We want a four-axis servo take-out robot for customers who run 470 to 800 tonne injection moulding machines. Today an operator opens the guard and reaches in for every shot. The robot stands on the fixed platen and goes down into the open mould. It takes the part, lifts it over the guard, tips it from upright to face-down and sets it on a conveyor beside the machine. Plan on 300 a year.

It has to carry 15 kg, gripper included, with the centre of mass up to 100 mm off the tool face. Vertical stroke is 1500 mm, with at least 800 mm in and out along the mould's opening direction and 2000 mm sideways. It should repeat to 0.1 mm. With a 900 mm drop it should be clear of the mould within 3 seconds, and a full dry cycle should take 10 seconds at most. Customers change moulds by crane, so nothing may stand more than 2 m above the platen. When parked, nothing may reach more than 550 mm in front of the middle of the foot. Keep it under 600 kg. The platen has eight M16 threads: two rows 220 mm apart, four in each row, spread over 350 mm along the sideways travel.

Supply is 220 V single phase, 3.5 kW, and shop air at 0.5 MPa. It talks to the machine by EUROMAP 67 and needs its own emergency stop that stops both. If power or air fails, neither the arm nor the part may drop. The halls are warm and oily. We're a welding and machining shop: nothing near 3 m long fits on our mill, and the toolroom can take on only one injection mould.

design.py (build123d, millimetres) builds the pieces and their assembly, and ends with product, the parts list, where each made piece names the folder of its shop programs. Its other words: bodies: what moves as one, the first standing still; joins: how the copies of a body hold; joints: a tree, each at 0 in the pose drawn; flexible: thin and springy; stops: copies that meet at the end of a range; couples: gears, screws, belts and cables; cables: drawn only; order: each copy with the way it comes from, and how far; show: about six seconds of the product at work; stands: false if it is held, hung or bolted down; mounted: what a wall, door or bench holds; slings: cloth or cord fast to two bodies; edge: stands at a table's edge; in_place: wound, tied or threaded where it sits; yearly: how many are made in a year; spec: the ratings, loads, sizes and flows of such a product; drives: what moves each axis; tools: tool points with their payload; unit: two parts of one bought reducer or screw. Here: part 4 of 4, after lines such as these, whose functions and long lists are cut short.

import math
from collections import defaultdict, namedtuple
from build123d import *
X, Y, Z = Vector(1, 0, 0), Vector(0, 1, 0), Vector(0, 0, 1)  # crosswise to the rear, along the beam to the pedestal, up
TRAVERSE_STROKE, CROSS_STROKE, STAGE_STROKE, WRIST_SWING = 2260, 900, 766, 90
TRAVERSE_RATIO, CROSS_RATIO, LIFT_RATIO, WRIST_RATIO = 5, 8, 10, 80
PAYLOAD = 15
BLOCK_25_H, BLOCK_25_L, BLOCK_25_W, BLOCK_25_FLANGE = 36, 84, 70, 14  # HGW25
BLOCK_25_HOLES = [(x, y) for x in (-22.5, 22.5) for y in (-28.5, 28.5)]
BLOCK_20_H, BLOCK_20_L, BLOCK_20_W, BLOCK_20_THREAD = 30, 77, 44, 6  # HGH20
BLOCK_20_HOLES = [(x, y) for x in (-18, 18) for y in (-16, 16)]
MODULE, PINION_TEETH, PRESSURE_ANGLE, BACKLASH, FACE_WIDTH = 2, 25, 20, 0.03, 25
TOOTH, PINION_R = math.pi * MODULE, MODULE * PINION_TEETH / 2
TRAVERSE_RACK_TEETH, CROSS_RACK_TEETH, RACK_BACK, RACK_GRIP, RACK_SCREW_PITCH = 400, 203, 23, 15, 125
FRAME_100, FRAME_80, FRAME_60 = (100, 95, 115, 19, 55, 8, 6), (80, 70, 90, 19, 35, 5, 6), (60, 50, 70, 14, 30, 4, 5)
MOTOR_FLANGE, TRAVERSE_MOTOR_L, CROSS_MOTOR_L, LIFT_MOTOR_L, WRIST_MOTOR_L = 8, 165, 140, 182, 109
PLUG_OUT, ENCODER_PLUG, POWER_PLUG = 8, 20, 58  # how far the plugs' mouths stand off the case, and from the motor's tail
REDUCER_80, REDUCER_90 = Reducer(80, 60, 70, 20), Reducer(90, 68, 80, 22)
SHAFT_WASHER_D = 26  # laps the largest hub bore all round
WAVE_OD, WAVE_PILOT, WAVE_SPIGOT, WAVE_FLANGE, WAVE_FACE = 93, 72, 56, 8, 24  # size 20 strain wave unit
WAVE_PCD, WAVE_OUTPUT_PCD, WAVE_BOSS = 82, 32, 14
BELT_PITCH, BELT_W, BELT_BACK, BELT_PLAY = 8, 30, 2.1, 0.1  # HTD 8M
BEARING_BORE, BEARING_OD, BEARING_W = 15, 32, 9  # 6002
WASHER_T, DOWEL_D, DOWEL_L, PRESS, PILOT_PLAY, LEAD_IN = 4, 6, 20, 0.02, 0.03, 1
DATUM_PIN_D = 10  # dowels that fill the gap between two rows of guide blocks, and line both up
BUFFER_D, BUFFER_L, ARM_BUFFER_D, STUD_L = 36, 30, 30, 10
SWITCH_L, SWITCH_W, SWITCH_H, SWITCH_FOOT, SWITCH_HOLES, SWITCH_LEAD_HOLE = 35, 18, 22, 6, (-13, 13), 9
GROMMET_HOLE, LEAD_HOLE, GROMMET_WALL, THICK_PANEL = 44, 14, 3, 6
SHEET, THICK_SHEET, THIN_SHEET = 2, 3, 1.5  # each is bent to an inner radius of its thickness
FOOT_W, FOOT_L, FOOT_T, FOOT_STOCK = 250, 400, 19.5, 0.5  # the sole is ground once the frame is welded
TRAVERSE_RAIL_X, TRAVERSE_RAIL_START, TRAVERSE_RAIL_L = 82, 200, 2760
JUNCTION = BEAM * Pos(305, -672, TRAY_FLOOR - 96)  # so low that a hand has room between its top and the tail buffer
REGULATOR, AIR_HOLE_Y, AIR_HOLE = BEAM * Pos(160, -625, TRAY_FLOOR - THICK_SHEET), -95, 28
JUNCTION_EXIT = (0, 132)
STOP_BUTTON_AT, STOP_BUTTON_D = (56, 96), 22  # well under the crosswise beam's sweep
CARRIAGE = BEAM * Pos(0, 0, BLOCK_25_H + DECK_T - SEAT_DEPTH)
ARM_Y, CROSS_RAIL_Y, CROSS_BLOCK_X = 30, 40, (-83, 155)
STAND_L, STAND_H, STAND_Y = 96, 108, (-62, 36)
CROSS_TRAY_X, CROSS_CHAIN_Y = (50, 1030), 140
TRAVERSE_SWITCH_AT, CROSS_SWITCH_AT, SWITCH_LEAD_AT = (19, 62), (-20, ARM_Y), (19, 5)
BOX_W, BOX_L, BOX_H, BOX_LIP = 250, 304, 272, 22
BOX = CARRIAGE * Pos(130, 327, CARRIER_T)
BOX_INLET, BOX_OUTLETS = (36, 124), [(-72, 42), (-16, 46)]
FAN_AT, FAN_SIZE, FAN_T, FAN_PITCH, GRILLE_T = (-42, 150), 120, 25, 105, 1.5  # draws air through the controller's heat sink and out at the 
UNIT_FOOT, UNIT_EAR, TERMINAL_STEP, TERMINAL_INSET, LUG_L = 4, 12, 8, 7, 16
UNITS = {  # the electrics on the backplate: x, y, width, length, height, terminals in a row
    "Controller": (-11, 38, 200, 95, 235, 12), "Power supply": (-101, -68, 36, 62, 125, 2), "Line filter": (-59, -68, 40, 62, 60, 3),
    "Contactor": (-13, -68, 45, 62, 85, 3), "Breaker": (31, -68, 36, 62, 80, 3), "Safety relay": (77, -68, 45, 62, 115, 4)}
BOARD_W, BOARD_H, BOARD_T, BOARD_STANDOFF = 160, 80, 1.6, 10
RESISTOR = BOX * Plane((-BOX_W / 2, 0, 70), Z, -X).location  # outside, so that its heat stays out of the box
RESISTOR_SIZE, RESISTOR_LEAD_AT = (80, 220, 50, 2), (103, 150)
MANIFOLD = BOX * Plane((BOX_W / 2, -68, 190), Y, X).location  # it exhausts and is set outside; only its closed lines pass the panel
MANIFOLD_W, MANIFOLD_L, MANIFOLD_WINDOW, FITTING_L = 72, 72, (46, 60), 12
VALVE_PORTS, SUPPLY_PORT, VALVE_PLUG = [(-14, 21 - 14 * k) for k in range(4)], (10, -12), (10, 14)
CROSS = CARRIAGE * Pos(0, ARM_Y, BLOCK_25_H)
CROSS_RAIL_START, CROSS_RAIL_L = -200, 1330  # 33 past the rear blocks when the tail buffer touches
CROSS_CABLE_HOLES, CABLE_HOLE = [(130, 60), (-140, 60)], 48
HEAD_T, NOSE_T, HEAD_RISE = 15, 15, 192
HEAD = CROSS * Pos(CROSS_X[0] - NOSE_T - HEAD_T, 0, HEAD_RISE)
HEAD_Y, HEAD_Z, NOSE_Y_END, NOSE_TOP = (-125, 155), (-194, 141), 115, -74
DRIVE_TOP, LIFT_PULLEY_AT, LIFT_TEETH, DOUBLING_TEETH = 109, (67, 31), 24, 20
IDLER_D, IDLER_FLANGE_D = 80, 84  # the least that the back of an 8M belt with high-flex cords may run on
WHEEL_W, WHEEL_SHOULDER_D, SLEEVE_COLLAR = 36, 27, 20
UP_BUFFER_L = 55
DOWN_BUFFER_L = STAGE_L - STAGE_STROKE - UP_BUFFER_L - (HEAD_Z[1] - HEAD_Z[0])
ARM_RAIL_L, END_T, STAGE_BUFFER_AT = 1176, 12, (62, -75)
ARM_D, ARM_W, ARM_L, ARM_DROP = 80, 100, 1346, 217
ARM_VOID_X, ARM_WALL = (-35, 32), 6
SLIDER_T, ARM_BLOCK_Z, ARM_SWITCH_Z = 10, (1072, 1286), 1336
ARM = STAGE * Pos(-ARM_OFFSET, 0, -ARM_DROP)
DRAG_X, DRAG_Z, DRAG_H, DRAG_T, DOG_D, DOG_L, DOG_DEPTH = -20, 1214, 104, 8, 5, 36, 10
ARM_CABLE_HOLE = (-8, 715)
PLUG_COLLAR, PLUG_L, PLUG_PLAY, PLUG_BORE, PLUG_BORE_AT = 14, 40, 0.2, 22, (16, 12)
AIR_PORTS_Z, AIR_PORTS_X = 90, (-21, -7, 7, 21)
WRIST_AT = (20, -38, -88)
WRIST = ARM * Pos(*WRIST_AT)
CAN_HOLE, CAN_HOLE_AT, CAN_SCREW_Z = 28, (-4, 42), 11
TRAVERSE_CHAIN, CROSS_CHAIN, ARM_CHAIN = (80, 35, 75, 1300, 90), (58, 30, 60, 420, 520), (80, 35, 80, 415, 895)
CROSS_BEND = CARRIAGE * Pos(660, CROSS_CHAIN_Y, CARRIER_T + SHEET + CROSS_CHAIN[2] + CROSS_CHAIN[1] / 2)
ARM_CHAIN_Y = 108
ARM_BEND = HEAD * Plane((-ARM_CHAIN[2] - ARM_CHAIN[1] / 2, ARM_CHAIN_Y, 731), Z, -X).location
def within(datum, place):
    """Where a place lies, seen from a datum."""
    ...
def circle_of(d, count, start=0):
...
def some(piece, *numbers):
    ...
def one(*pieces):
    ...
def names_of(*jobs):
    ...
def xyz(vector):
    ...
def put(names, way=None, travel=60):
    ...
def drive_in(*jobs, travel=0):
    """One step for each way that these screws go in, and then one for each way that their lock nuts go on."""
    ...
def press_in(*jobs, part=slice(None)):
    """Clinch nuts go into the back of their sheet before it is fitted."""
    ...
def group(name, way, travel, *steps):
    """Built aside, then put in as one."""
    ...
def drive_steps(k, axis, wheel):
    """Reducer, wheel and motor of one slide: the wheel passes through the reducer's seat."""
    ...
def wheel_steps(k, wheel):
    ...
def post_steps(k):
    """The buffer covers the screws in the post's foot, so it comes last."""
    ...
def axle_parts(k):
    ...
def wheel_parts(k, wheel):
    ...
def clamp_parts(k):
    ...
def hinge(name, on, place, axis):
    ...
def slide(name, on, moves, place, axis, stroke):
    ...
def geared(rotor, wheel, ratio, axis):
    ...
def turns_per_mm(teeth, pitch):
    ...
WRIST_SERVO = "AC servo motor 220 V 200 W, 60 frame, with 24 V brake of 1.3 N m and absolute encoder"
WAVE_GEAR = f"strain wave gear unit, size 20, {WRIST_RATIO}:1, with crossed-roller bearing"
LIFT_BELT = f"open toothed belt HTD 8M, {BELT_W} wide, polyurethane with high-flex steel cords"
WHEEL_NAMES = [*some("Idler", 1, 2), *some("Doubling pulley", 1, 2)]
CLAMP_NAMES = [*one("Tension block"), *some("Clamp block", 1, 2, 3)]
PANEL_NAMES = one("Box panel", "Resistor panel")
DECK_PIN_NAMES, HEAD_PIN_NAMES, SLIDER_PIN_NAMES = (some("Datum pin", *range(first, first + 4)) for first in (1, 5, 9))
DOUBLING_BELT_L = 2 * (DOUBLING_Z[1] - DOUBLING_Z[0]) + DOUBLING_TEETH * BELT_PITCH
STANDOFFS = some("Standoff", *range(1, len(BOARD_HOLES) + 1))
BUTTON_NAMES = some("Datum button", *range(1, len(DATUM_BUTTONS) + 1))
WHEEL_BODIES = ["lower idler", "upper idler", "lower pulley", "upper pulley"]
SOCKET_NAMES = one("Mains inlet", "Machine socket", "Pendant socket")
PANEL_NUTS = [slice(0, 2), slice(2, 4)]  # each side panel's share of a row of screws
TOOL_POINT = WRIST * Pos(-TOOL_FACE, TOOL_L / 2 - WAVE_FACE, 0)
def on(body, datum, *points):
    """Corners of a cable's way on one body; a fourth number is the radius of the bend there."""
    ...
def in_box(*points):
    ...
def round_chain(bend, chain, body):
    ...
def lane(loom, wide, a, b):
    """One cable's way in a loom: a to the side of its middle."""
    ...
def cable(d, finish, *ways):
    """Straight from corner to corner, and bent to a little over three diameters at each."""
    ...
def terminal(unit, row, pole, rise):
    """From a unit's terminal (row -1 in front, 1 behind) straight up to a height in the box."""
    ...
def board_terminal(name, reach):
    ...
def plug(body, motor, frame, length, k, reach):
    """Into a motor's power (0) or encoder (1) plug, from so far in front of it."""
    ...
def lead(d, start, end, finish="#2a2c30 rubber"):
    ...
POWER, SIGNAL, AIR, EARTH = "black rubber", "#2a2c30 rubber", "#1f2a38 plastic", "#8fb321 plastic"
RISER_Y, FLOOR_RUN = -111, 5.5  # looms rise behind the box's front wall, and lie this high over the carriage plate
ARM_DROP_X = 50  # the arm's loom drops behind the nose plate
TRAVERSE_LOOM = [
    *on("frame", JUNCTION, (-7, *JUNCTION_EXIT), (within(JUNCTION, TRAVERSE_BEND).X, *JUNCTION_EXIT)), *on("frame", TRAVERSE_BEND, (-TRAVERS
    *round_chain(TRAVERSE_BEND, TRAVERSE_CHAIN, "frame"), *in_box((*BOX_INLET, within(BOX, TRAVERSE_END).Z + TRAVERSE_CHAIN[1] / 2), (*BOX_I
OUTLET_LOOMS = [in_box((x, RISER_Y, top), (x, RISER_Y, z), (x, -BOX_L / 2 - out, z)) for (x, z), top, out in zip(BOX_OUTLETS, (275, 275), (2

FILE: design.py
CROSS_LOOM = [
    *on("carriage", CROSS_BEND, (30 - CROSS_CHAIN[4], 0, -CROSS_CHAIN[2])), *round_chain(CROSS_BEND, CROSS_CHAIN, "carriage"),
    *on("crosswise beam", CROSS_END, (-70, 0, CROSS_CHAIN[1] / 2)),
    *on("crosswise beam", CROSS, *((x, y, z) for (x, z), ys in zip(CROSS_CABLE_HOLES, ((CROSS_CHAIN_Y - ARM_Y, 0), (0, ARM_CHAIN_Y))) for y in ys))]
ARM_LOOM = [
    *CROSS_LOOM, *on("crosswise beam", HEAD, (ARM_DROP_X, ARM_CHAIN_Y, CROSS_CABLE_HOLES[1][1] - HEAD_RISE), *((x, ARM_CHAIN_Y, HEAD_Z[0] - 24) for x in (ARM_DROP_X, -ARM_CHAIN[1] / 2))),
    *round_chain(ARM_BEND, ARM_CHAIN, "first stage"),
    *on("second stage", ARM, (within(ARM, ARM_BEND).X - ARM_CHAIN[2], ARM_CHAIN_Y, ARM_CABLE_HOLE[1]), (ARM_CABLE_HOLE[0] + 4, 0, ARM_CABLE_HOLE[1]), (ARM_CABLE_HOLE[0] + 4, 0, 400))]


def from_socket(k, d, finish, a, b, end):
    return cable(d, finish, on("frame", SOCKETS[k], (0, 0, -16), (0, 0, -47)), lane(TRAVERSE_LOOM, Y, a, b), end[::-1])


def under_beam(x, y):
    """A lane on the carriage plate, under the crosswise beam, as far as y."""
    return on("carriage", CARRIAGE, (x, ARM_Y + 56, FLOOR_RUN), (x, y, FLOOR_RUN))


def to_traverse_motor(k, d, finish, a, b, x, side):
    end = plug("carriage", MOTORS[0], FRAME_80, TRAVERSE_MOTOR_L, k, reducer_length(FRAME_80) + plug_spots(TRAVERSE_MOTOR_L)[k][1] - FLOOR_RUN)
    beside = on("carriage", DRIVES[0], (side, 50, FLOOR_RUN), (side, -FRAME_80[0] / 2 - PLUG_OUT, FLOOR_RUN))
    return cable(d, finish, terminal("Controller", -1, 1 + k, 275), lane(OUTLET_LOOMS[0], -X, a, b), under_beam(x, -52), beside, end)


def to_cross_motor(k, d, finish, a, b, x, side, over):
    end = plug("carriage", MOTORS[1], FRAME_80, CROSS_MOTOR_L, k, reducer_length(FRAME_80) + plug_spots(CROSS_MOTOR_L)[k][1] - over)
    beside = on("carriage", STAND, *((side, -FRAME_80[0] / 2 - PLUG_OUT, z) for z in (FLOOR_RUN, STAND_H + over)))
    return cable(d, finish, terminal("Controller", -1, 3 + k, 275), lane(OUTLET_LOOMS[0], -X, a, b), under_beam(x, -42), beside, end)


def to_head(a, b, first=0, loom=CROSS_LOOM):
    *riser, (body, corner, r) = lane(OUTLET_LOOMS[1], X, a, b)
    return [*riser, (body, corner + Y * a, r)][first:] + lane(loom, Y, a, b)


def to_lift_motor(k, d, finish, a, b):
    way = to_head(a, b)
    rise = within(MOTORS[2], Pos(way[-1][1]))
    top = on("crosswise beam", MOTORS[2], (FRAME_100[0] / 2 + 10 + 8 * k, -FRAME_100[0] / 2 - PLUG_OUT, rise.Z - 14 * k))
    end = plug("crosswise beam", MOTORS[2], FRAME_100, LIFT_MOTOR_L, k, plug_spots(LIFT_MOTOR_L)[k][1] - rise.Z + 14 * k)
    beside = on("crosswise beam", MOTORS[2], (FRAME_100[0] / 2 + 10 + 8 * k, FRAME_100[0] / 2 + 15, rise.Z))
    return cable(d, finish, terminal("Controller", -1, 5 + k, 275), way, beside, top, end)


def to_wrist_motor(k, d, finish, a, b):
    x, y = PLUG_BORE_AT[0] + 8 * k - 4, PLUG_BORE_AT[1]
    down = on("second stage", ARM, (x, y, 250), (x, y, WRIST_AT[2] + FRAME_60[0] / 2 + PLUG_OUT))
    end = plug("second stage", WRIST_MOTOR, FRAME_60, WRIST_MOTOR_L, k, (8, 38)[k])
    return cable(d, finish, terminal("Controller", -1, 7 + k, 275), to_head(a, b, 0, ARM_LOOM), down, end)


def from_manifold(spot, reach):
    return on("carriage", MANIFOLD, (*spot, -FITTING_L), (*spot, -FITTING_L - reach))


def down_to_manifold(spot, reach, height):
    """From a height in the box straight down, and into a fitting or plug."""
    way = from_manifold(spot, reach)
    corner = within(BOX, Pos(way[-1][1]))
    return in_box((corner.X, corner.Y, height)) + way[::-1]


def air_tube(k, a, b):
    start = from_manifold(VALVE_PORTS[k], 14)
    over = within(BOX, Pos(start[0][1])).Z
    riser = in_box(*((x, RISER_Y - b - 1, over) for x in (65, BOX_OUTLETS[1][0] + a)))
    end = on("second stage", ARM, *((AIR_PORTS_X[k], y, z) for y, z in ((22, 250), (22, AIR_PORTS_Z), (ARM_W / 2 - ARM_WALL - 2, AIR_PORTS_Z))))
    return cable(6, AIR, start, riser, to_head(a, b, 1, ARM_LOOM), end)


def to_arm_switch(a, b):
    """With the arm's loom into the second stage, up inside it, and into the back of the switch."""
    way = to_head(a, b, 2, ARM_LOOM)[:-1]
    corner = within(ARM, Pos(way[-1][1]))
    return way + on("second stage", ARM, (corner.X, 0, ARM_SWITCH_Z), (ARM_D / 2 + SLIDER_T, 0, ARM_SWITCH_Z))


def to_tool_socket(a, b):
    """With the arm's loom into the second stage, down between the air tubes, and into the back of the socket."""
    riser = in_box((BOX_OUTLETS[1][0] + a, RISER_Y - b, 290))
    end = on("second stage", TOOL_SOCKET, (0, -100, -30), (0, 0, -30), (0, 0, -16))
    return cable(4, SIGNAL, terminal("Controller", 1, 5, 290), riser, to_head(a, b, 1, ARM_LOOM), end)


def button_link(k, x):
    """From the stop button's contacts to the back of a socket."""
    return lead(3.5, on("frame", STOP_BUTTON, (x, -5, -40), (x, -5, -53)), on("frame", SOCKETS[k], (x, 10, -16), (x, 10, -53)))


def earth_wire(pole, a, b, loom, end):
    """From the line filter's earth screws through an outlet and along the edge of a loom."""
    rise = 150 + 8 * pole
    return cable(3.5, EARTH, terminal("Line filter", -1, pole, rise), in_box((BOX_OUTLETS[1][0] + a, RISER_Y, rise)), to_head(a, b, 1, loom), end)


def switch_lead(k, *ways):
    return cable(4, SIGNAL, board_terminal(f"switch {k + 1}", 14), *ways)


def beside_outlet(k, a):
    """From under the board's edge out through the upper part of an outlet."""
    x, z = BOX_OUTLETS[k]
    return in_box((x + a, BOARD_STANDOFF - BOX_L / 2 + 6, z + 12), (x + a, -BOX_L / 2 - 22, z + 12))

# Supply rails
#   220 V AC, 20 A: mains socket, breaker, line filter, then the contactor to the controller's four drives, and beside it the power supply.
#   24 V DC, 5 A: power supply to the controller's logic and the safety relay, and through the relay board's 3 A fuse to coil, brakes, switches and fan.
#   5 V: from the controller to each encoder, in its encoder cable.  Air, 0.5 MPa: filter regulator to the valve manifold.
# Drivers, inputs and cables
#   Traverse motor (5 A, 15 A peak), crosswise motor (4 A, 12 A), lift motor (8 A, limited to 12 A): a drive each; power cable (9) with
#   three phases and earth in 1.5 mm2, and encoder cable (7).  Wrist motor (1.6 A, 5 A): the fourth drive; 0.5 mm2 (7), encoder cable (6).
#   Lift and wrist brakes (24 V, 0.8 and 0.3 A): relays K1 and K2 on the board, by the brake lead to a further pair in each power cable.
#   Three home switches: board inputs, passed to the controller in the signal lead; 3-core leads (4).  Fan: the board's fan terminal.
#   Stop loop: two channels, watched for cross faults by the safety relay.  In each lie, in series, the stop button, the pendant's stop, and the
#   moulding machine's stop and guard (EUROMAP 67): links (3.5) in the junction box, and the stop lead (6).
#   Two more contacts of the button, each in series with one more of the pendant's stop, stop that machine.
#   Machine socket: both stops and the guard in two channels, mould area free, both sides' 24 V and 0 V, mould open and closed, automatic,
#   ejector forward, and the permits to close and to eject.  Pendant socket: four stop contacts, 24 V and 0 V, serial line, reset key, enabling switch.
#   Safety relay: its instant contacts make the controller brake all axes at peak force (the traverse, from full speed, in 0.2 s and 130 mm).
#   0.5 s later its delayed contacts open both STO channels (lead of 6, with 24 V and reset) and the board's RUN rail (4), which drops the contactor and
#   closes the brakes.  It closes again only on the pendant's reset key, once the contactor's mirror contact (4) shows that this has opened.
#   Without mains or STO, the traverse and crosswise drives short their motors through their dynamic brakes, so neither axis coasts.
#   Valves, vacuum switches and pressure switch: the controller's 24 V outputs and inputs, by the valve lead.  Braking resistor: the controller's chopper.
#   The tool's two grip switches (24 V, PNP): two of the controller's inputs, by the tool socket and a 4-core lead (4).
#   Without power the valves stay latched; without air the check valves shut the tool's lines, and the pressure switch stops the cycle.
#   Earth: a wire of its own to a lug on the frame, the control box, the head and the second stage.
CABLES = [
    from_socket(0, 10, POWER, -6, -5.5, terminal("Breaker", 1, 1, 315)),
    from_socket(1, 9, SIGNAL, 5, -5.5, terminal("Controller", 1, 11, 280)),
    from_socket(2, 7, SIGNAL, 12, 1, terminal("Controller", 1, 6, 280)),
    cable(6, SIGNAL, on("frame", STOP_BUTTON, (0, 3, -40), (0, 3, -59)), on("frame", JUNCTION, (-19, 5, JUNCTION_EXIT[1] - 5)), lane(TRAVERSE_LOOM, Y, 5, 5)[1:],
          terminal("Safety relay", 1, 1, 300)[::-1]),
    cable(10, AIR, on("frame", REGULATOR, (0, -29, -58), (0, AIR_HOLE_Y, -58), (0, AIR_HOLE_Y, 22)), lane(TRAVERSE_LOOM, Y, -6, 5.5)[2:], down_to_manifold(SUPPLY_PORT, 34, 290)),
    cable(3.5, EARTH, on("frame", SOCKETS[0], (-9, 0, -16)), on("frame", EARTH_LUGS[0], (90, 0, 2.5), (LUG_L, 0, 2.5))),
    cable(3.5, EARTH, terminal("Breaker", -1, 2, 95), in_box((43, RISER_Y - 4, 95)), on("carriage", EARTH_LUGS[1], (42, 0, 35), (42, 0, 2.5), (LUG_L, 0, 2.5))),
    lead(8, terminal("Breaker", -1, 1, 115), terminal("Line filter", -1, 1, 115), POWER),
    lead(8, terminal("Line filter", 1, 1, 115), terminal("Contactor", 1, 2, 115), POWER),
    lead(8, terminal("Contactor", -1, 0, 262), terminal("Controller", -1, 9, 262), POWER),
    lead(6, terminal("Line filter", 1, 0, 145), terminal("Power supply", 1, 0, 145), POWER),
    lead(5, terminal("Power supply", -1, 0, 250), terminal("Controller", -1, 0, 250)),
    lead(5, terminal("Power supply", -1, 1, 165), board_terminal("24 V", 20)),
    lead(4, terminal("Contactor", -1, 2, 165), board_terminal("coil", 20)),
    lead(4, terminal("Safety relay", -1, 0, 235), board_terminal("stop", 89)),
    lead(4, terminal("Safety relay", 1, 0, 140), terminal("Contactor", 1, 0, 140)),
    lead(6, terminal("Safety relay", 1, 3, 256), terminal("Controller", 1, 9, 256)),
    lead(4, on("carriage", FAN, (20, FAN_SIZE / 2, FAN_T / 2), (20, 98, FAN_T / 2)), board_terminal("fan", 102)),
    lead(6, terminal("Controller", -1, 10, 255), board_terminal("brakes", 110)),
    lead(6, terminal("Controller", -1, 11, 255), board_terminal("signals", 110)),
    cable(6, SIGNAL, terminal("Controller", 1, 10, 268), down_to_manifold(VALVE_PLUG, 20, 268)),
    cable(6, POWER, terminal("Controller", 1, 3, 255), in_box((-98, RESISTOR_LEAD_AT[0], 255), *((x, *RESISTOR_LEAD_AT) for x in (-98, -BOX_W / 2 - 66))),
          on("carriage", RESISTOR, *((RESISTOR_SIZE[0] / 4, RESISTOR_LEAD_AT[0], z) for z in (66, RESISTOR_SIZE[2] - TERMINAL_STEP)))),
    to_traverse_motor(0, 9, POWER, 12.5, 2, 4, -66), to_traverse_motor(1, 7, SIGNAL, 4, 2, 12, 56),
    to_cross_motor(0, 9, POWER, -4.5, 2, 25, -83, 16), to_cross_motor(1, 7, SIGNAL, -13, 2, 33.5, -68, 6),
    to_lift_motor(0, 9, POWER, -10, -4), to_lift_motor(1, 7, SIGNAL, -2, -4),
    to_wrist_motor(0, 7, POWER, 5, -4), to_wrist_motor(1, 6, SIGNAL, 11.5, -4),
    *(air_tube(k, 6.5 * k - 7, 4) for k in range(4)),
    earth_wire(0, -17, 0, CROSS_LOOM, on("crosswise beam", EARTH_LUGS[2], (40, 0, 45), (40, 0, 2.5), (LUG_L, 0, 2.5))),
    earth_wire(2, 17, -4, ARM_LOOM, on("second stage", EARTH_LUGS[3], (32, 0, 150), (32, 0, 2.5), (LUG_L, 0, 2.5))),
    button_link(1, -5), button_link(2, 5),
    switch_lead(0, beside_outlet(0, 5), under_beam(*SWITCH_LEAD_AT), on("carriage", SWITCHES[0], (TRAVERSE_SWITCH_AT[1] - SWITCH_LEAD_AT[1], 0, 3), (SWITCH_L / 2, 0, 3))),
    switch_lead(1, beside_outlet(0, -3), under_beam(CROSS_SWITCH_AT[0], CROSS_SWITCH_AT[1] + SWITCH_W / 2)),
    switch_lead(2, to_arm_switch(-13, 4)),
    to_tool_socket(-4.5, 9),
]

product = {
    "name": "Four-axis servo take-out robot, 1500 mm telescopic arm",
    "yearly": 300,
    "pieces": {
        **made(PLATE, WHITE, "Foot plate", "Pedestal side", "Front web", "Rear web", "Top plate", "Outrigger", "Traverse beam", "Carriage plate", "Motor stand", "Box carrier"),
        **made(PLATE, WHITE, "Nose plate", "Head plate", "Head shelf", "Drive plate", "Idler plate"),
        **made(SHEET_STEEL, WHITE, "Chain tray", "Junction box", "Junction lid", "Carriage cover", "Chain driver", "Cross tray", "Control box", "Box panel", "Resistor panel"),
        **made(SHEET_STEEL, WHITE, "Tail plate", "Cross chain angle", "Drive cover", "Pulley hatch", "Arm cover", "Arm lid", "Arm chain angle", "Pinion guard"),
        **made(SHEET_STEEL, DARK, "Chain hood"),
        **made(SHEET_STEEL, "#4d5878 paint", "Chain guard"),
        **made(PROFILE, WHITE, "Crosswise beam", "First stage", "Second stage"),
        **made(PROFILE, GREY, "Stop bracket"),
        **made(ALUMINIUM, WHITE, "Buffer post", "Wrist housing"),
        **made("aluminium 1050-H14", WHITE, "Motor can"),
        **made(ALUMINIUM, DARK, "Stage end plate", "Swing arm"),
        **made(ALUMINIUM, "#77797c paint", "Tool plate"),
        **made(ALUMINIUM, "aluminium", "Striker", "Arm plug", "Slider plate", "Drag plate", "Motor adapter", "Clamp block", "Tension block", "Grip plate", "Catch block", "Idler"),
        **made(PLATE, "zinc steel", "Backplate"),
        **made(PLATE, "blackened steel", "Pulley plate"),
        **made("steel C45", "blackened steel", "Axle sleeve", "Datum button"),
        **made("alloy steel 42CrMo4", "blackened steel", "Pinion"),
        **made("ABS", "#f4f2f2 plastic", "End cap", "Box lid"),  # the lid's sheet is a UL 94 V-0 grade
        **made("FR4", "green plastic", "Relay board"),
        **servo_drive(0, "Traverse", "AC servo motor 220 V 1 kW, 80 frame, with absolute encoder", 3300, TRAVERSE_RATIO, "3 arcmin", (1500, 650, 200)),
        **servo_drive(1, "Crosswise", "AC servo motor 220 V 750 W, 80 frame, with absolute encoder", 2700, CROSS_RATIO, "3 arcmin", (1500, 650, 200)),
        **servo_drive(2, "Lift", "AC servo motor 220 V 1.5 kW, 100 frame, with 24 V brake of 5 N m and absolute encoder", 5600, LIFT_RATIO,
                      "3 arcmin, 100 N m, tapered roller bearings for 4200 N", (2700, 700, 250)),
        "Wrist motor": bought(WRIST_SERVO, BLACK, ALUMINIUM, 850),
        "Wrist rotor": bought(WRIST_SERVO, "steel", "steel C45", 350),
        "Wave gear case": bought(WAVE_GEAR, "blackened steel", "steel C45", 520),
        "Flexspline": bought(WAVE_GEAR, "steel", "steel C45", 340, threads(6, circle_of(WAVE_OUTPUT_PCD, 8), -WAVE_FACE, 11 - WAVE_FACE)),
        "Wave generator": bought(WAVE_GEAR, "steel", "steel C45", 120),
        "Traverse rail": bought(f"linear guide rail HGR25 x {TRAVERSE_RAIL_L}", "steel", "bearing steel 100Cr6", 8860),
        "Crosswise rail": bought(f"linear guide rail HGR25 x {CROSS_RAIL_L}", "steel", "bearing steel 100Cr6", 4170),
        "Arm rail": bought(f"linear guide rail HGR20 x {ARM_RAIL_L}", "steel", "bearing steel 100Cr6", 2600),
        "Traverse block": bought("linear guide ball block HGW25CC", "steel", "bearing steel 100Cr6", 590, threads(8, BLOCK_25_HOLES, BLOCK_25_H, BLOCK_25_H - BLOCK_25_FLANGE)),
        "Crosswise block": bought("linear guide ball block HGW25CB", "steel", "bearing steel 100Cr6", 590),
        "Arm block": bought("linear guide ball block HGH20CA", "steel", "bearing steel 100Cr6", 300, threads(5, BLOCK_20_HOLES, BLOCK_20_H, BLOCK_20_H - BLOCK_20_THREAD)),
        "Traverse rack": rack_piece(TRAVERSE_RACK_TEETH),
        "Crosswise rack": rack_piece(CROSS_RACK_TEETH),
        "Lift belt": bought(LIFT_BELT, "black rubber", "TPU", 243),
        "Lift belt loop": bought(LIFT_BELT, "black rubber", "TPU", 60),
        "Doubling belt": bought(f"endless toothed belt HTD 8M, {BELT_W} wide, {DOUBLING_BELT_L} long, polyurethane with steel cords", "black rubber", "TPU", 436),
        "Lift pulley": bought(f"flanged timing pulley HTD {LIFT_TEETH}-8M-{BELT_W}, bored {REDUCER_90.shaft} H7 with keyway", "blackened steel", "steel C45", 670),
        "Doubling pulley": bought(f"flanged toothed idler HTD {DOUBLING_TEETH}-8M-{BELT_W}, bored {BEARING_OD} N7 with circlip groove", "aluminium", ALUMINIUM, 100),
        "Traverse chain": chain_piece(TRAVERSE_CHAIN, 2300),
        "Crosswise chain": chain_piece(CROSS_CHAIN, 1100),
        "Arm chain": chain_piece(ARM_CHAIN, 2200),
        "Buffer": buffer_piece(BUFFER_D, BUFFER_L, 55),
        "Up buffer": buffer_piece(ARM_BUFFER_D, UP_BUFFER_L, 60),
        "Down buffer": buffer_piece(ARM_BUFFER_D, DOWN_BUFFER_L, 45),
        "Home switch": bought("inductive proximity switch 24 V, PNP, 5 mm range", "#e07a1c plastic", "PBT-GF30", 45),
        "Controller": bought("robot controller with four servo drives, 220 V 3.5 kW, with two-channel STO and dynamic brakes", "#2c2f33 paint", ALUMINIUM, 5200),
        "Power supply": bought("power supply 220 V to 24 V 5 A", "aluminium", ALUMINIUM, 550),
        "Line filter": bought("line filter 250 V 20 A", "steel", SHEET_STEEL, 350),
        "Contactor": bought("contactor 25 A, 24 V coil, with mirror contact", "#c9cbcd plastic", "PA6-GF30 V0", 380),
        "Breaker": bought("circuit breaker, two poles, C20, with earth terminal", "#e6e6e6 plastic", "PA6-GF30 V0", 230),
        "Safety relay": bought("safety relay 24 V, two channels, PL e, monitored reset, instant and 0.5 s delayed contacts of 6 A", "#e8c21a plastic", "PA6-GF30 V0", 330),
        "Valve manifold": bought("valve manifold 24 V, inlet with check valve and pressure switch, four latching valves, "
                                 "two vacuum ejectors with check valves, switches and silencers, 6 bar", "aluminium", ALUMINIUM, 620),
        "Braking resistor": bought("braking resistor 50 ohm 400 W in a touch guard, with thermal switch", "zinc steel", SHEET_STEEL, 1100),
        "Fan": bought(f"fan 24 V 6 W, {FAN_SIZE} x {FAN_SIZE} x {FAN_T}", "black plastic", "PBT-GF30", 160),
        "Fan grille": bought(f"wire finger guard for a {FAN_SIZE} mm fan", "zinc steel", SHEET_STEEL, 35),
        "Front filter": bought("oil mist filter mat 196 x 76 x 4, in a frame with four holes", "black plastic", "PA6-GF30 V0", 35),
        "Side filter": bought("oil mist filter mat 150 x 164 x 4, in a frame with four holes", "black plastic", "PA6-GF30 V0", 60),
        "Mains inlet": socket_piece("panel inlet, 3 pins, 250 V 25 A"),
        "Machine socket": socket_piece("panel socket, 26 pins, 50 V 5 A"),
        "Pendant socket": socket_piece("panel socket, 16 pins, 50 V 5 A"),
        "Tool socket": socket_piece("panel socket, 4 pins, 50 V 5 A"),
        "Stop button": bought("emergency stop button, 22 mm, four break contacts", "#c8201a plastic", "PA6-GF30 V0", 60, threads(STOP_BUTTON_D, [(0, 0)], 0, -14, True, 1.5)),
        "Ring nut": bought("ring nut M22 x 1.5", "black plastic", "PA6-GF30", 3, threads(STOP_BUTTON_D, [(0, 0)], 0, 6, False, 1.5)),
        "Filter regulator": bought("air filter regulator G1/4 with gauge and bracket, 10 bar", "#b9bcc0 paint", ALUMINIUM, 380),
        "Air ports": bought("bulkhead plate with four 6 mm push-in fittings", "aluminium", ALUMINIUM, 60),
        "Grommet": grommet_piece(GROMMET_HOLE, SHEET, 6),
        "Wall grommet": grommet_piece(CABLE_HOLE, THICK_PANEL, 7),
        "Can grommet": grommet_piece(CAN_HOLE, THICK_PANEL, 3),
        "Tube grommet": grommet_piece(AIR_HOLE, THICK_SHEET, 2),
        "Lead grommet": grommet_piece(LEAD_HOLE, SHEET, 1),
        "Spacer": bought("spacer bush 6.6 x 12 x 8", "zinc steel", "free-cutting steel 11SMnPb30", 5),
        "Earth lug": bought("ring terminal M4 for 2.5 mm2 earth wire", "tin", "copper", 1),
        "Standoff": {"bought": f"STANDOFF M3x{BOARD_STANDOFF}"},
        "Inner ring": {"bought": "BEARING 6002"},
        "Outer ring": {"bought": "BEARING 6002"},
        "Circlip": {**bought("circlip DIN 472, 32 x 1.2", "blackened steel", "spring steel", 2), "flexible": True},
        "Axle washer": bought("hardened washer 10.5 x 20 x 4", "blackened steel", "steel C45", 7),
        "Shaft washer": bought(f"hardened shaft-end washer 8.4 x {SHAFT_WASHER_D} x {WASHER_T}", "blackened steel", "steel C45", 15),
        **{piece: {"bought": piece.replace("Clinch nut", "CLINCH").replace("Lock nut", "ISO10511").replace("Hex nut", "ISO4032")} for piece in NUT_PLACES},
        "Dowel": {"bought": f"ISO2338 {DOWEL_D}x{DOWEL_L}"},
        "Datum pin": {"bought": f"ISO2338 {DATUM_PIN_D}x{DOWEL_L}"},
        "Dog pin": bought(f"hardened dowel pin ISO 8734, {DOG_D} x {DOG_L}", "steel", "bearing steel 100Cr6", 5.5),
        **{piece: {"bought": piece.replace("Cap screw", "ISO4762").replace("Button screw", "ISO7380").replace("Hex screw", "ISO4017")} for piece in SCREW_PLACES},
    },
    "bodies": {
        "frame": one("Foot plate"),
        "carriage": [
            *one("Carriage plate", "Striker", "Motor stand", "Carriage cover", "Chain driver", "Cross tray", "Crosswise chain", "Traverse reducer", "Traverse motor"),
            *one("Crosswise reducer", "Crosswise motor", "Control box", "Backplate", "Box lid", "Braking resistor", "Fan", "Fan grille", "Relay board", *UNITS),
            *some("Traverse block", 1, 2, 3, 4, 5, 6), *some("Crosswise block", 1, 2, 3, 4), *some("Home switch", 1, 2), *some("Box carrier", 1, 2),
            *PANEL_NAMES, *STANDOFFS, *DECK_PIN_NAMES, *one("Valve manifold", "Lead grommet", "Front filter", "Side filter"), *some("Grommet", 2, 3, 4), *some("Pinion guard", 1, 2), "Earth lug-2",
            *names_of(TRAVERSE_BLOCK_SCREWS, CROSS_BLOCK_SCREWS, *REDUCER_SCREWS[:2], *MOTOR_SCREWS[:2], STAND_SCREWS, STRIKER_SCREWS, CARRIER_SCREWS, *COVER_SCREWS),
            *names_of(*SWITCH_SCREWS[:2], CROSS_TRAY_SCREWS, DRIVER_SCREWS, BOX_SCREWS, *PANEL_SCREWS, LID_SCREWS, *UNIT_SCREWS.values(), RESISTOR_SCREWS),
            *names_of(MANIFOLD_SCREWS, FAN_SCREWS, *FILTER_SCREWS, BOARD_SCREWS, *PINION_GUARD_SCREWS, EARTH_SCREWS[1], FIXED_LINK_SCREWS[1], MOVING_LINK_SCREWS[0])],
        "crosswise beam": [
            *one("Crosswise beam", "Tail plate", "Cross chain angle", "Arm chain", "Nose plate", "Head plate", "Head shelf", "Drive plate", "Idler plate"),
            *one("Drive cover", "Pulley hatch", "Lift reducer", "Lift motor", "Lift belt loop"), "Crosswise rack-1", "Earth lug-3", *some("Wall grommet", 1, 2),
            *some("Crosswise rail", 1, 2), *some("Buffer post", 1, 2), *some("Buffer", 3, 4), *some("Dowel", 1, 2, 5, 6), *some("Arm block", 1, 2, 3, 4),
            *HEAD_PIN_NAMES, *axle_parts(0), *axle_parts(1), *clamp_parts(2),
            *names_of(CROSS_RAIL_SCREWS, CROSS_RACK_SCREWS, CROSS_FLAG, POST_SCREWS, TAIL_SCREWS, NOSE_SCREWS, CROSS_ANGLE_SCREWS, HEAD_SCREWS, HEAD_BLOCK_SCREWS),
            *names_of(BRACE_SCREWS, IDLER_PLATE_SCREW, SHELF_SCREWS, DRIVE_FOOT_SCREWS, *DRIVE_COVER_SCREWS, HATCH_SCREWS, CLAMP_SCREWS[0], REDUCER_SCREWS[2]),
            *names_of(POST_FOOT_SCREWS, MOTOR_SCREWS[2], EARTH_SCREWS[2], FIXED_LINK_SCREWS[2], MOVING_LINK_SCREWS[1])],
        "first stage": [
            *one("First stage", "Up buffer", "Arm cover", "Lift belt", "Doubling belt"), *some("Down buffer", 1, 2), *some("Arm rail", 1, 2, 3, 4), *some("Stage end plate", 1, 2),
            *some("Pulley plate", 1, 2), *axle_parts(2), *axle_parts(3), *clamp_parts(0), *clamp_parts(1), *JAM_NUTS,
            *names_of(ARM_RAIL_SCREWS, *END_SCREWS, *PULLEY_PLATE_SCREWS, *SHROUD_SCREWS, ANCHOR_SCREWS, TENSION_SCREWS, ARM_FLAG, DRAW_SCREW)],
        "second stage": [
            *one("Second stage", "Arm lid", "Slider plate", "Drag plate", "Dog pin", "Chain guard", "Arm chain angle", "Air ports", "Arm plug", "Can grommet"),
            "Wall grommet-3", "Earth lug-4", "Catch block-1", "Home switch-3", "Tool socket-1", *SLIDER_PIN_NAMES, *names_of(CATCH_SCREWS, SWITCH_SCREWS[2], TOOL_SOCKET_SCREWS),
            *one("Wrist housing", "Wave gear case", "Motor adapter", "Wrist motor", "Motor can"), *some("Arm block", 5, 6, 7, 8), *some("Dowel", 3, 4), *clamp_parts(3),
            *names_of(ARM_BLOCK_SCREWS, SLIDER_SCREWS, DRAG_SCREWS, ARM_LID_SCREWS, GUARD_SCREWS, ARM_ANGLE_SCREWS, AIR_PORT_SCREWS, *PLUG_SCREWS, CLAMP_SCREWS[1]),
            *names_of(HOUSING_SCREWS, WAVE_SCREWS, WRIST_MOTOR_SCREWS, CAN_SCREWS, EARTH_SCREWS[3], MOVING_LINK_SCREWS[2])],
        "wrist": [*one("Flexspline", "Swing arm", "Tool plate"), *names_of(SWING_SCREWS, TOOL_SCREWS)],
        "traverse pinion": ["Pinion-1", "Traverse reducer output-1", "Shaft washer-1", *SHAFT_SCREWS[0].names],
        "crosswise pinion": ["Pinion-2", "Crosswise reducer output-1", "Shaft washer-2", *SHAFT_SCREWS[1].names],
        "lift pulley": ["Lift pulley-1", "Lift reducer output-1", "Shaft washer-3", *SHAFT_SCREWS[2].names],
        **{f"{axis.lower()} rotor": one(f"{axis} rotor", f"{axis} reducer input") for axis in ("Traverse", "Crosswise", "Lift")},
        "wrist rotor": one("Wrist rotor", "Wave generator"),
        **{body: wheel_parts(k, wheel) for k, (body, wheel) in enumerate(zip(WHEEL_BODIES, WHEEL_NAMES))},
    },
    "joins": [
        *([side, plate, "weld"] for side in some("Pedestal side", 1, 2) for plate in one("Foot plate", "Front web", "Rear web", "Top plate")),
        ["Front web-1", "Foot plate-1", "weld"], ["Rear web-1", "Foot plate-1", "weld"], ["Top plate-1", "Traverse beam-1", "weld"], ["Outrigger-1", "Pedestal side-2", "weld"],
        *([button, "Traverse beam-1", "press"] for button in BUTTON_NAMES), *([standoff, "Control box-1", "press"] for standoff in STANDOFFS),
        *([nut, "Junction box-1", "press"] for screws in JUNCTION_LID_SCREWS for nut in screws.nuts), *([nut, "Drive cover-1", "press"] for nut in HATCH_SCREWS.nuts),
        *([nut, panel, "press"] for panel, share in zip(PANEL_NAMES, PANEL_NUTS) for screws in (*PANEL_SCREWS, LID_SCREWS) for nut in screws.nuts[share]),
        *([f"Outer ring-{2 * k + n}", wheel, "press"] for k, wheel in enumerate(WHEEL_NAMES) for n in (1, 2)),
        *([f"Dowel-{2 * k + n}", piece, "press"] for k, piece in enumerate(one("Nose plate", "Arm plug", "Crosswise beam")) for n in (1, 2)),
        *([pin, plate, "press"] for pins, plate in zip((DECK_PIN_NAMES, HEAD_PIN_NAMES, SLIDER_PIN_NAMES), one("Carriage plate", "Head plate", "Slider plate")) for pin in pins),
        ["Dog pin-1", "Drag plate-1", "press"],
    ],

    "joints": [
        slide("traverse", "frame", "carriage", CARRIAGE, -Y, TRAVERSE_STROKE),
        slide("crosswise", "carriage", "crosswise beam", CROSS, -X, CROSS_STROKE),
        slide("lift", "crosswise beam", "first stage", HEAD * Pos(-BLOCK_20_H, 0, 0), -Z, STAGE_STROKE),
        slide("telescope", "first stage", "second stage", SLIDER * Pos(SLIDER_T + BLOCK_20_H, 0, 0), -Z, STAGE_STROKE),
        {**hinge("wrist", "second stage", WRIST, -Y), "range": [0, WRIST_SWING]},
        hinge("traverse pinion", "carriage", DRIVES[0], Z), hinge("traverse rotor", "carriage", MOTORS[0], Z),
        hinge("crosswise pinion", "carriage", DRIVES[1], Z), hinge("crosswise rotor", "carriage", MOTORS[1], Z),
        hinge("lift pulley", "crosswise beam", DRIVES[2], Y), hinge("lift rotor", "crosswise beam", MOTORS[2], Y),
        hinge("wrist rotor", "second stage", WRIST_MOTOR, -Y),
        *(hinge(body, "crosswise beam" if k < 2 else "first stage", WHEELS[k] * Pos(0, 0, WHEEL_W / 2), Y) for k, body in enumerate(WHEEL_BODIES)),
    ],
    "stops": [
        {"joint": "traverse", "at": 0, "between": ["Carriage plate-1", "Buffer-2"]},
        {"joint": "traverse", "at": TRAVERSE_STROKE, "between": ["Striker-1", "Buffer-1"]},
        {"joint": "crosswise", "at": 0, "between": ["Carriage plate-1", "Buffer-4"]},
        {"joint": "crosswise", "at": CROSS_STROKE, "between": ["Carriage plate-1", "Buffer-3"]},
        {"joint": "lift", "at": 0, "between": ["Head plate-1", "Up buffer-1"]},
        {"joint": "lift", "at": STAGE_STROKE, "between": ["Head plate-1", "Down buffer-1"]},
        {"joint": "telescope", "at": STAGE_STROKE, "between": ["Catch block-1", "Down buffer-2"]},
    ],
    "couples": [
        {"follows": "traverse pinion", "drive": "traverse", "ratio": -turns_per_mm(PINION_TEETH, TOOTH), "between": ["Pinion-1", "Traverse rack-1"]},
        {"follows": "crosswise pinion", "drive": "crosswise", "ratio": turns_per_mm(PINION_TEETH, TOOTH), "between": ["Pinion-2", "Crosswise rack-1"]},
        {"follows": "lift pulley", "drive": "lift", "ratio": turns_per_mm(LIFT_TEETH, BELT_PITCH), "between": one("Lift pulley", "Lift belt"), "belt": "Lift belt loop-1"},
        *({"follows": body, "drive": "lift", "ratio": -turns_per_mm(IDLER_D, math.pi), "between": [idler, "Lift belt-1"], "friction": True}
          for body, idler in zip(WHEEL_BODIES, WHEEL_NAMES[:2])),
        {"follows": "lower pulley", "drive": "lift", "ratio": -turns_per_mm(DOUBLING_TEETH, BELT_PITCH), "between": ["Doubling pulley-1", CLAMP_NAMES[2]], "belt": "Doubling belt-1"},
        {"follows": "upper pulley", "drive": "lower pulley", "between": ["Doubling pulley-2", "Doubling pulley-1"], "belt": "Doubling belt-1"},
        {"follows": "telescope", "drive": "lower pulley", "ratio": -1 / turns_per_mm(DOUBLING_TEETH, BELT_PITCH),
         "between": [CLAMP_NAMES[3], "Doubling pulley-1"], "belt": "Doubling belt-1"},
        geared("traverse rotor", "traverse pinion", TRAVERSE_RATIO, "Traverse"),
        geared("crosswise rotor", "crosswise pinion", CROSS_RATIO, "Crosswise"),
        geared("lift rotor", "lift pulley", LIFT_RATIO, "Lift"),
        {"follows": "wrist rotor", "drive": "wrist", "ratio": -WRIST_RATIO, "between": one("Wave generator", "Flexspline"), "unit": True},
    ],
    "drives": [
        {"joint": "traverse", "by": one("Traverse motor", "Traverse rotor"), "rated": 600, "peak": 1800, "speed": 1500},
        {"joint": "crosswise", "by": one("Crosswise motor", "Crosswise rotor"), "rated": 725, "peak": 2170, "speed": 980},
        {"joint": "lift", "by": one("Lift motor", "Lift rotor"), "rated": 1480, "peak": 2100, "speed": 960, "brake": True},
        {"joint": "wrist", "by": one("Wrist motor", "Wrist rotor"), "rated": 34, "peak": 74, "speed": 180, "brake": True},
    ],
    "tools": [{"on": "Tool plate-1", "at": xyz(TOOL_POINT.position), "payload_kg": PAYLOAD}],
    "slings": [["Traverse chain-1", "frame", "carriage"], ["Crosswise chain-1", "carriage", "crosswise beam"], ["Arm chain-1", "crosswise beam", "second stage"]],
    "cables": CABLES,
    "order": [
        put(one("Foot plate")), put(some("Pedestal side", 1, 2), Z, 30), put(one("Front web"), -Y, 1300), put(one("Rear web"), Y, 200),
        put(one("Top plate"), Z, 30), put(one("Traverse beam"), Z, 30), put(one("Outrigger"), X, 30),
        # The first rail and the rack are pushed against the buttons, and the second rail against a gauge bar from the first, as their screws are tightened
        put(BUTTON_NAMES, Z, 20), put(some("Traverse rail", 1, 2), Z, 30), put(one("Traverse rack"), Z, 30), *drive_in(TRAVERSE_RAIL_SCREWS, TRAVERSE_RACK_SCREWS, TRAVERSE_FLAG),
        put(some("Traverse block", 1, 2, 3, 4, 5, 6), Y, 550),
        *group("carriage", Z, 80, put(one("Carriage plate")), *drive_steps(0, "Traverse", "Pinion-1"), put(one("Striker"), -Y), put(["Home switch-1"], -Z), put(["Home switch-2"], Z),
               *drive_in(STRIKER_SCREWS, *SWITCH_SCREWS[:2])),
        # Each pinion's mesh is set to its backlash as the carriage plate, or the motor stand, is pushed toward the rack in its screws' clearance
        *drive_in(TRAVERSE_BLOCK_SCREWS), put(DECK_PIN_NAMES, Z, 20), put(some("Crosswise block", 1, 2, 3, 4), Z), put(some("Box carrier", 1, 2), Z),
        *drive_in(CROSS_BLOCK_SCREWS, CARRIER_SCREWS),
        *group("far stop", Z, 80, put(["Stop bracket-1"]), put(["Buffer-1"], Y, 20)), *group("home stop", Y, 200, put(["Stop bracket-2"]), put(["Buffer-2"], -Y, 20)),
        put(["End cap-1"], -Y), put(["End cap-2"], Y), *drive_in(STOP_SCREWS, CAP_SCREWS),
        put(one("Chain tray"), X), *drive_in(TRAY_SCREWS), put(one("Filter regulator"), -Z), put(one("Tube grommet"), -Z, 20), *drive_in(REGULATOR_SCREWS),
        *group("junction box", Z, 250, put(one("Junction box")), *press_in(*JUNCTION_LID_SCREWS), put(["Grommet-1"], -X, 20), put(["Earth lug-1"], X), *drive_in(EARTH_SCREWS[0])),
        *drive_in(JUNCTION_SCREWS),
        *group("junction lid", X, 60, put(one("Junction lid")), put(SOCKET_NAMES, X, 30), *drive_in(SOCKET_SCREWS), put(one("Stop button"), X, 50), put(one("Ring nut"), -X, 50)),
        *drive_in(*JUNCTION_LID_SCREWS, TONGUE_SCREW),
        # Here and on the first stage, a pair's first rail is tightened against its shoulder; the second goes on snug, and is tightened as its blocks run along it
        *group("crosswise beam", -X, 1500, put(one("Crosswise beam")), put(some("Crosswise rail", 1, 2), -Z, 30), put(["Crosswise rack-1"], -Y, 40),
               put(one("Tail plate"), X), put(some("Dowel", 5, 6), -X, 20), put(one("Nose plate"), -X), put(some("Dowel", 1, 2), -X, 20),
               put(one("Cross chain angle") + some("Wall grommet", 1, 2), Y),
               *drive_in(CROSS_RAIL_SCREWS, CROSS_RACK_SCREWS, CROSS_FLAG, TAIL_SCREWS, NOSE_SCREWS, CROSS_ANGLE_SCREWS), *post_steps(1)),
        *post_steps(0),
        *group("crosswise drive", -Y, 220, put(one("Motor stand")), *drive_steps(1, "Crosswise", "Pinion-2"),
               put(["Pinion guard-1"], -X, 20), put(["Pinion guard-2"], X, 20), *drive_in(*PINION_GUARD_SCREWS)), *drive_in(STAND_SCREWS),
        *group("head", -X, 60, put(one("Head plate")), put(HEAD_PIN_NAMES, -X, 20), put(some("Arm block", 1, 2, 3, 4), -X), put(["Earth lug-3"], X),
               *drive_in(HEAD_BLOCK_SCREWS, EARTH_SCREWS[2])), *drive_in(HEAD_SCREWS),
        *group("drive bracket", Z, 250, put(one("Drive plate")), put(one("Head shelf"), -Z), *drive_in(DRIVE_FOOT_SCREWS)), *drive_in(SHELF_SCREWS),
        *drive_steps(2, "Lift", "Lift pulley-1"),
        *group("idlers", -X, 60, put(one("Idler plate")), *wheel_steps(0, "Idler-1"), *wheel_steps(1, "Idler-2"), put([CLAMP_NAMES[2]], -Y), *drive_in(CLAMP_SCREWS[0])),
        *drive_in(BRACE_SCREWS, IDLER_PLATE_SCREW),
        *group("first stage", Z, 450, put(one("First stage")), put(some("Arm rail", 1, 2), X, 30), put(some("Arm rail", 3, 4), -X, 30), *drive_in(ARM_RAIL_SCREWS, ARM_FLAG)),
        *group("second stage", -Z, 1166, put(one("Second stage")),
               *group("slider", X, 40, put(one("Slider plate")), put(SLIDER_PIN_NAMES, X, 20), put(some("Arm block", 5, 6, 7, 8), X),
                      put(["Catch block-1", "Home switch-3"], X), *drive_in(ARM_BLOCK_SCREWS, CATCH_SCREWS, SWITCH_SCREWS[2])),
               *group("drag plate", -Y, 40, put(one("Drag plate")), put(one("Dog pin"), -X, 20), put([CLAMP_NAMES[3]], -Y), *drive_in(CLAMP_SCREWS[1])),
               put(one("Arm lid"), Z), put(one("Arm chain angle", "Air ports", "Tool socket") + ["Wall grommet-3"], Y),
               *drive_in(SLIDER_SCREWS, DRAG_SCREWS, ARM_LID_SCREWS, ARM_ANGLE_SCREWS, AIR_PORT_SCREWS, TOOL_SOCKET_SCREWS)),
        *group("lower end", -Z, 80, put(["Stage end plate-1"]), put(["Up buffer-1", "Down buffer-2"], Z, 20)),
        *group("upper end", Z, 80, put(["Stage end plate-2"]), put(["Down buffer-1"], -Z, 20)), *drive_in(*END_SCREWS),
        put(some("Pulley plate", 1, 2), -X, 160), *drive_in(PULLEY_PLATE_SCREWS[0], DRAW_SCREW), *wheel_steps(2, "Doubling pulley-1"), *wheel_steps(3, "Doubling pulley-2"),
        {"put": one("Doubling belt"), "in_place": "wound"}, *drive_in(PULLEY_PLATE_SCREWS[1]), put(some("Grip plate", 3, 4), -Y, 80), *drive_in(*GRIP_SCREWS[2:]),
        put(CLAMP_NAMES[:2], -Y, 80), put(JAM_NUTS, -Y, 80), *drive_in(ANCHOR_SCREWS, TENSION_SCREWS),
        {"put": one("Lift belt", "Lift belt loop"), "in_place": "threaded"}, put(some("Grip plate", 1, 2), -Y, 80), *drive_in(*GRIP_SCREWS[:2]),
        *group("wrist", -Z, 60, put(one("Arm plug")), put(some("Dowel", 3, 4), -Z, 20), put(["Earth lug-4"], Z), put(one("Wrist housing"), -Z),
               *drive_in(HOUSING_SCREWS, EARTH_SCREWS[3]), put(one("Wave gear case", "Flexspline", "Wave generator"), Y, 130),
               put(one("Motor adapter"), Y, 100), *drive_in(WAVE_SCREWS), put(one("Wrist motor", "Wrist rotor"), Y, 100), *drive_in(WRIST_MOTOR_SCREWS),
               *group("can", Y, 150, put(one("Motor can")), put(one("Can grommet"), Z, 20)),
               *drive_in(CAN_SCREWS), put(one("Swing arm"), -Y), put(one("Tool plate"), -X), *drive_in(SWING_SCREWS, TOOL_SCREWS)),
        *drive_in(*PLUG_SCREWS),
        put(one("Cross tray"), Z, 30), put(one("Chain driver"), X, 140), *drive_in(CROSS_TRAY_SCREWS, DRIVER_SCREWS),
        {"put": one("Traverse chain", "Crosswise chain", "Arm chain"), "in_place": "threaded"}, *drive_in(*FIXED_LINK_SCREWS, *MOVING_LINK_SCREWS),
        *group("control box", Z, 300, put(one("Control box")), put(one("Backplate"), X, 260), put(STANDOFFS, -Y, 20), put(["Grommet-2"], Z, 20), put(some("Grommet", 3, 4), -Y, 20),
               put(one("Front filter"), Y, 30), put(one("Relay board") + ["Earth lug-2"], Y, 30), put(one("Fan"), -Y, 30), put(one("Fan grille"), -Y, 20), *drive_in(BOARD_SCREWS, FAN_SCREWS, FILTER_SCREWS[0], EARTH_SCREWS[1]),
               put(one(*UNITS), Z, 280), *drive_in(*UNIT_SCREWS.values()),
               *group("inlet panel", X, 60, put(PANEL_NAMES[:1]), *press_in(*PANEL_SCREWS, LID_SCREWS, part=PANEL_NUTS[0]), put(one("Valve manifold"), X, 30), put(one("Side filter"), -X, 30),
                      *drive_in(MANIFOLD_SCREWS, FILTER_SCREWS[1])),
               *group("resistor panel", -X, 40, put(PANEL_NAMES[1:]), *press_in(*PANEL_SCREWS, LID_SCREWS, part=PANEL_NUTS[1]),
                      put(one("Braking resistor", "Lead grommet"), -X, 30), *drive_in(RESISTOR_SCREWS)), *drive_in(*PANEL_SCREWS)),
        *drive_in(BOX_SCREWS, travel=300), put(one("Box lid"), Z, 40), *drive_in(LID_SCREWS),
        put(one("Chain hood"), Z, 220), put(one("Chain guard"), -X), put(one("Carriage cover"), -Y, 200), put(one("Arm cover"), -Y, 90), put(some("Spacer", 1, 2), Z, 110),
        *group("drive cover", -Y, 90, put(one("Drive cover")), *press_in(HATCH_SCREWS)),
        *drive_in(HOOD_SCREWS, CHEEK_SCREWS, GUARD_SCREWS, *COVER_SCREWS, *DRIVE_COVER_SCREWS, *SHROUD_SCREWS), put(one("Pulley hatch"), -Y, 20), *drive_in(HATCH_SCREWS),
    ],
    "show": [
        {"move": {"crosswise": 740, "lift": 450}, "seconds": 1},
        {"move": {"crosswise": 890}, "seconds": 0.4},
        {"move": {"crosswise": 840}, "seconds": 0.3},
        {"move": {"lift": 0}, "seconds": 0.7},
        {"move": {"traverse": 1900, "wrist": WRIST_SWING}, "seconds": 1.5},
        {"move": {"lift": 650}, "seconds": 0.8},
        {"move": {"lift": 0}, "seconds": 0.8},
        {"move": {"traverse": 0, "crosswise": 0, "wrist": 0}, "seconds": 1.5},
    ],
    "stands": False, "mounted": one("Foot plate"), "edge": [-1, 0, FOOT_W / 2],  # on the fixed platen, over the open mould
    "spec": {"size": [None, 3284, 1758], "grams": 500000, "volts": 220, "watts": 3500},
}
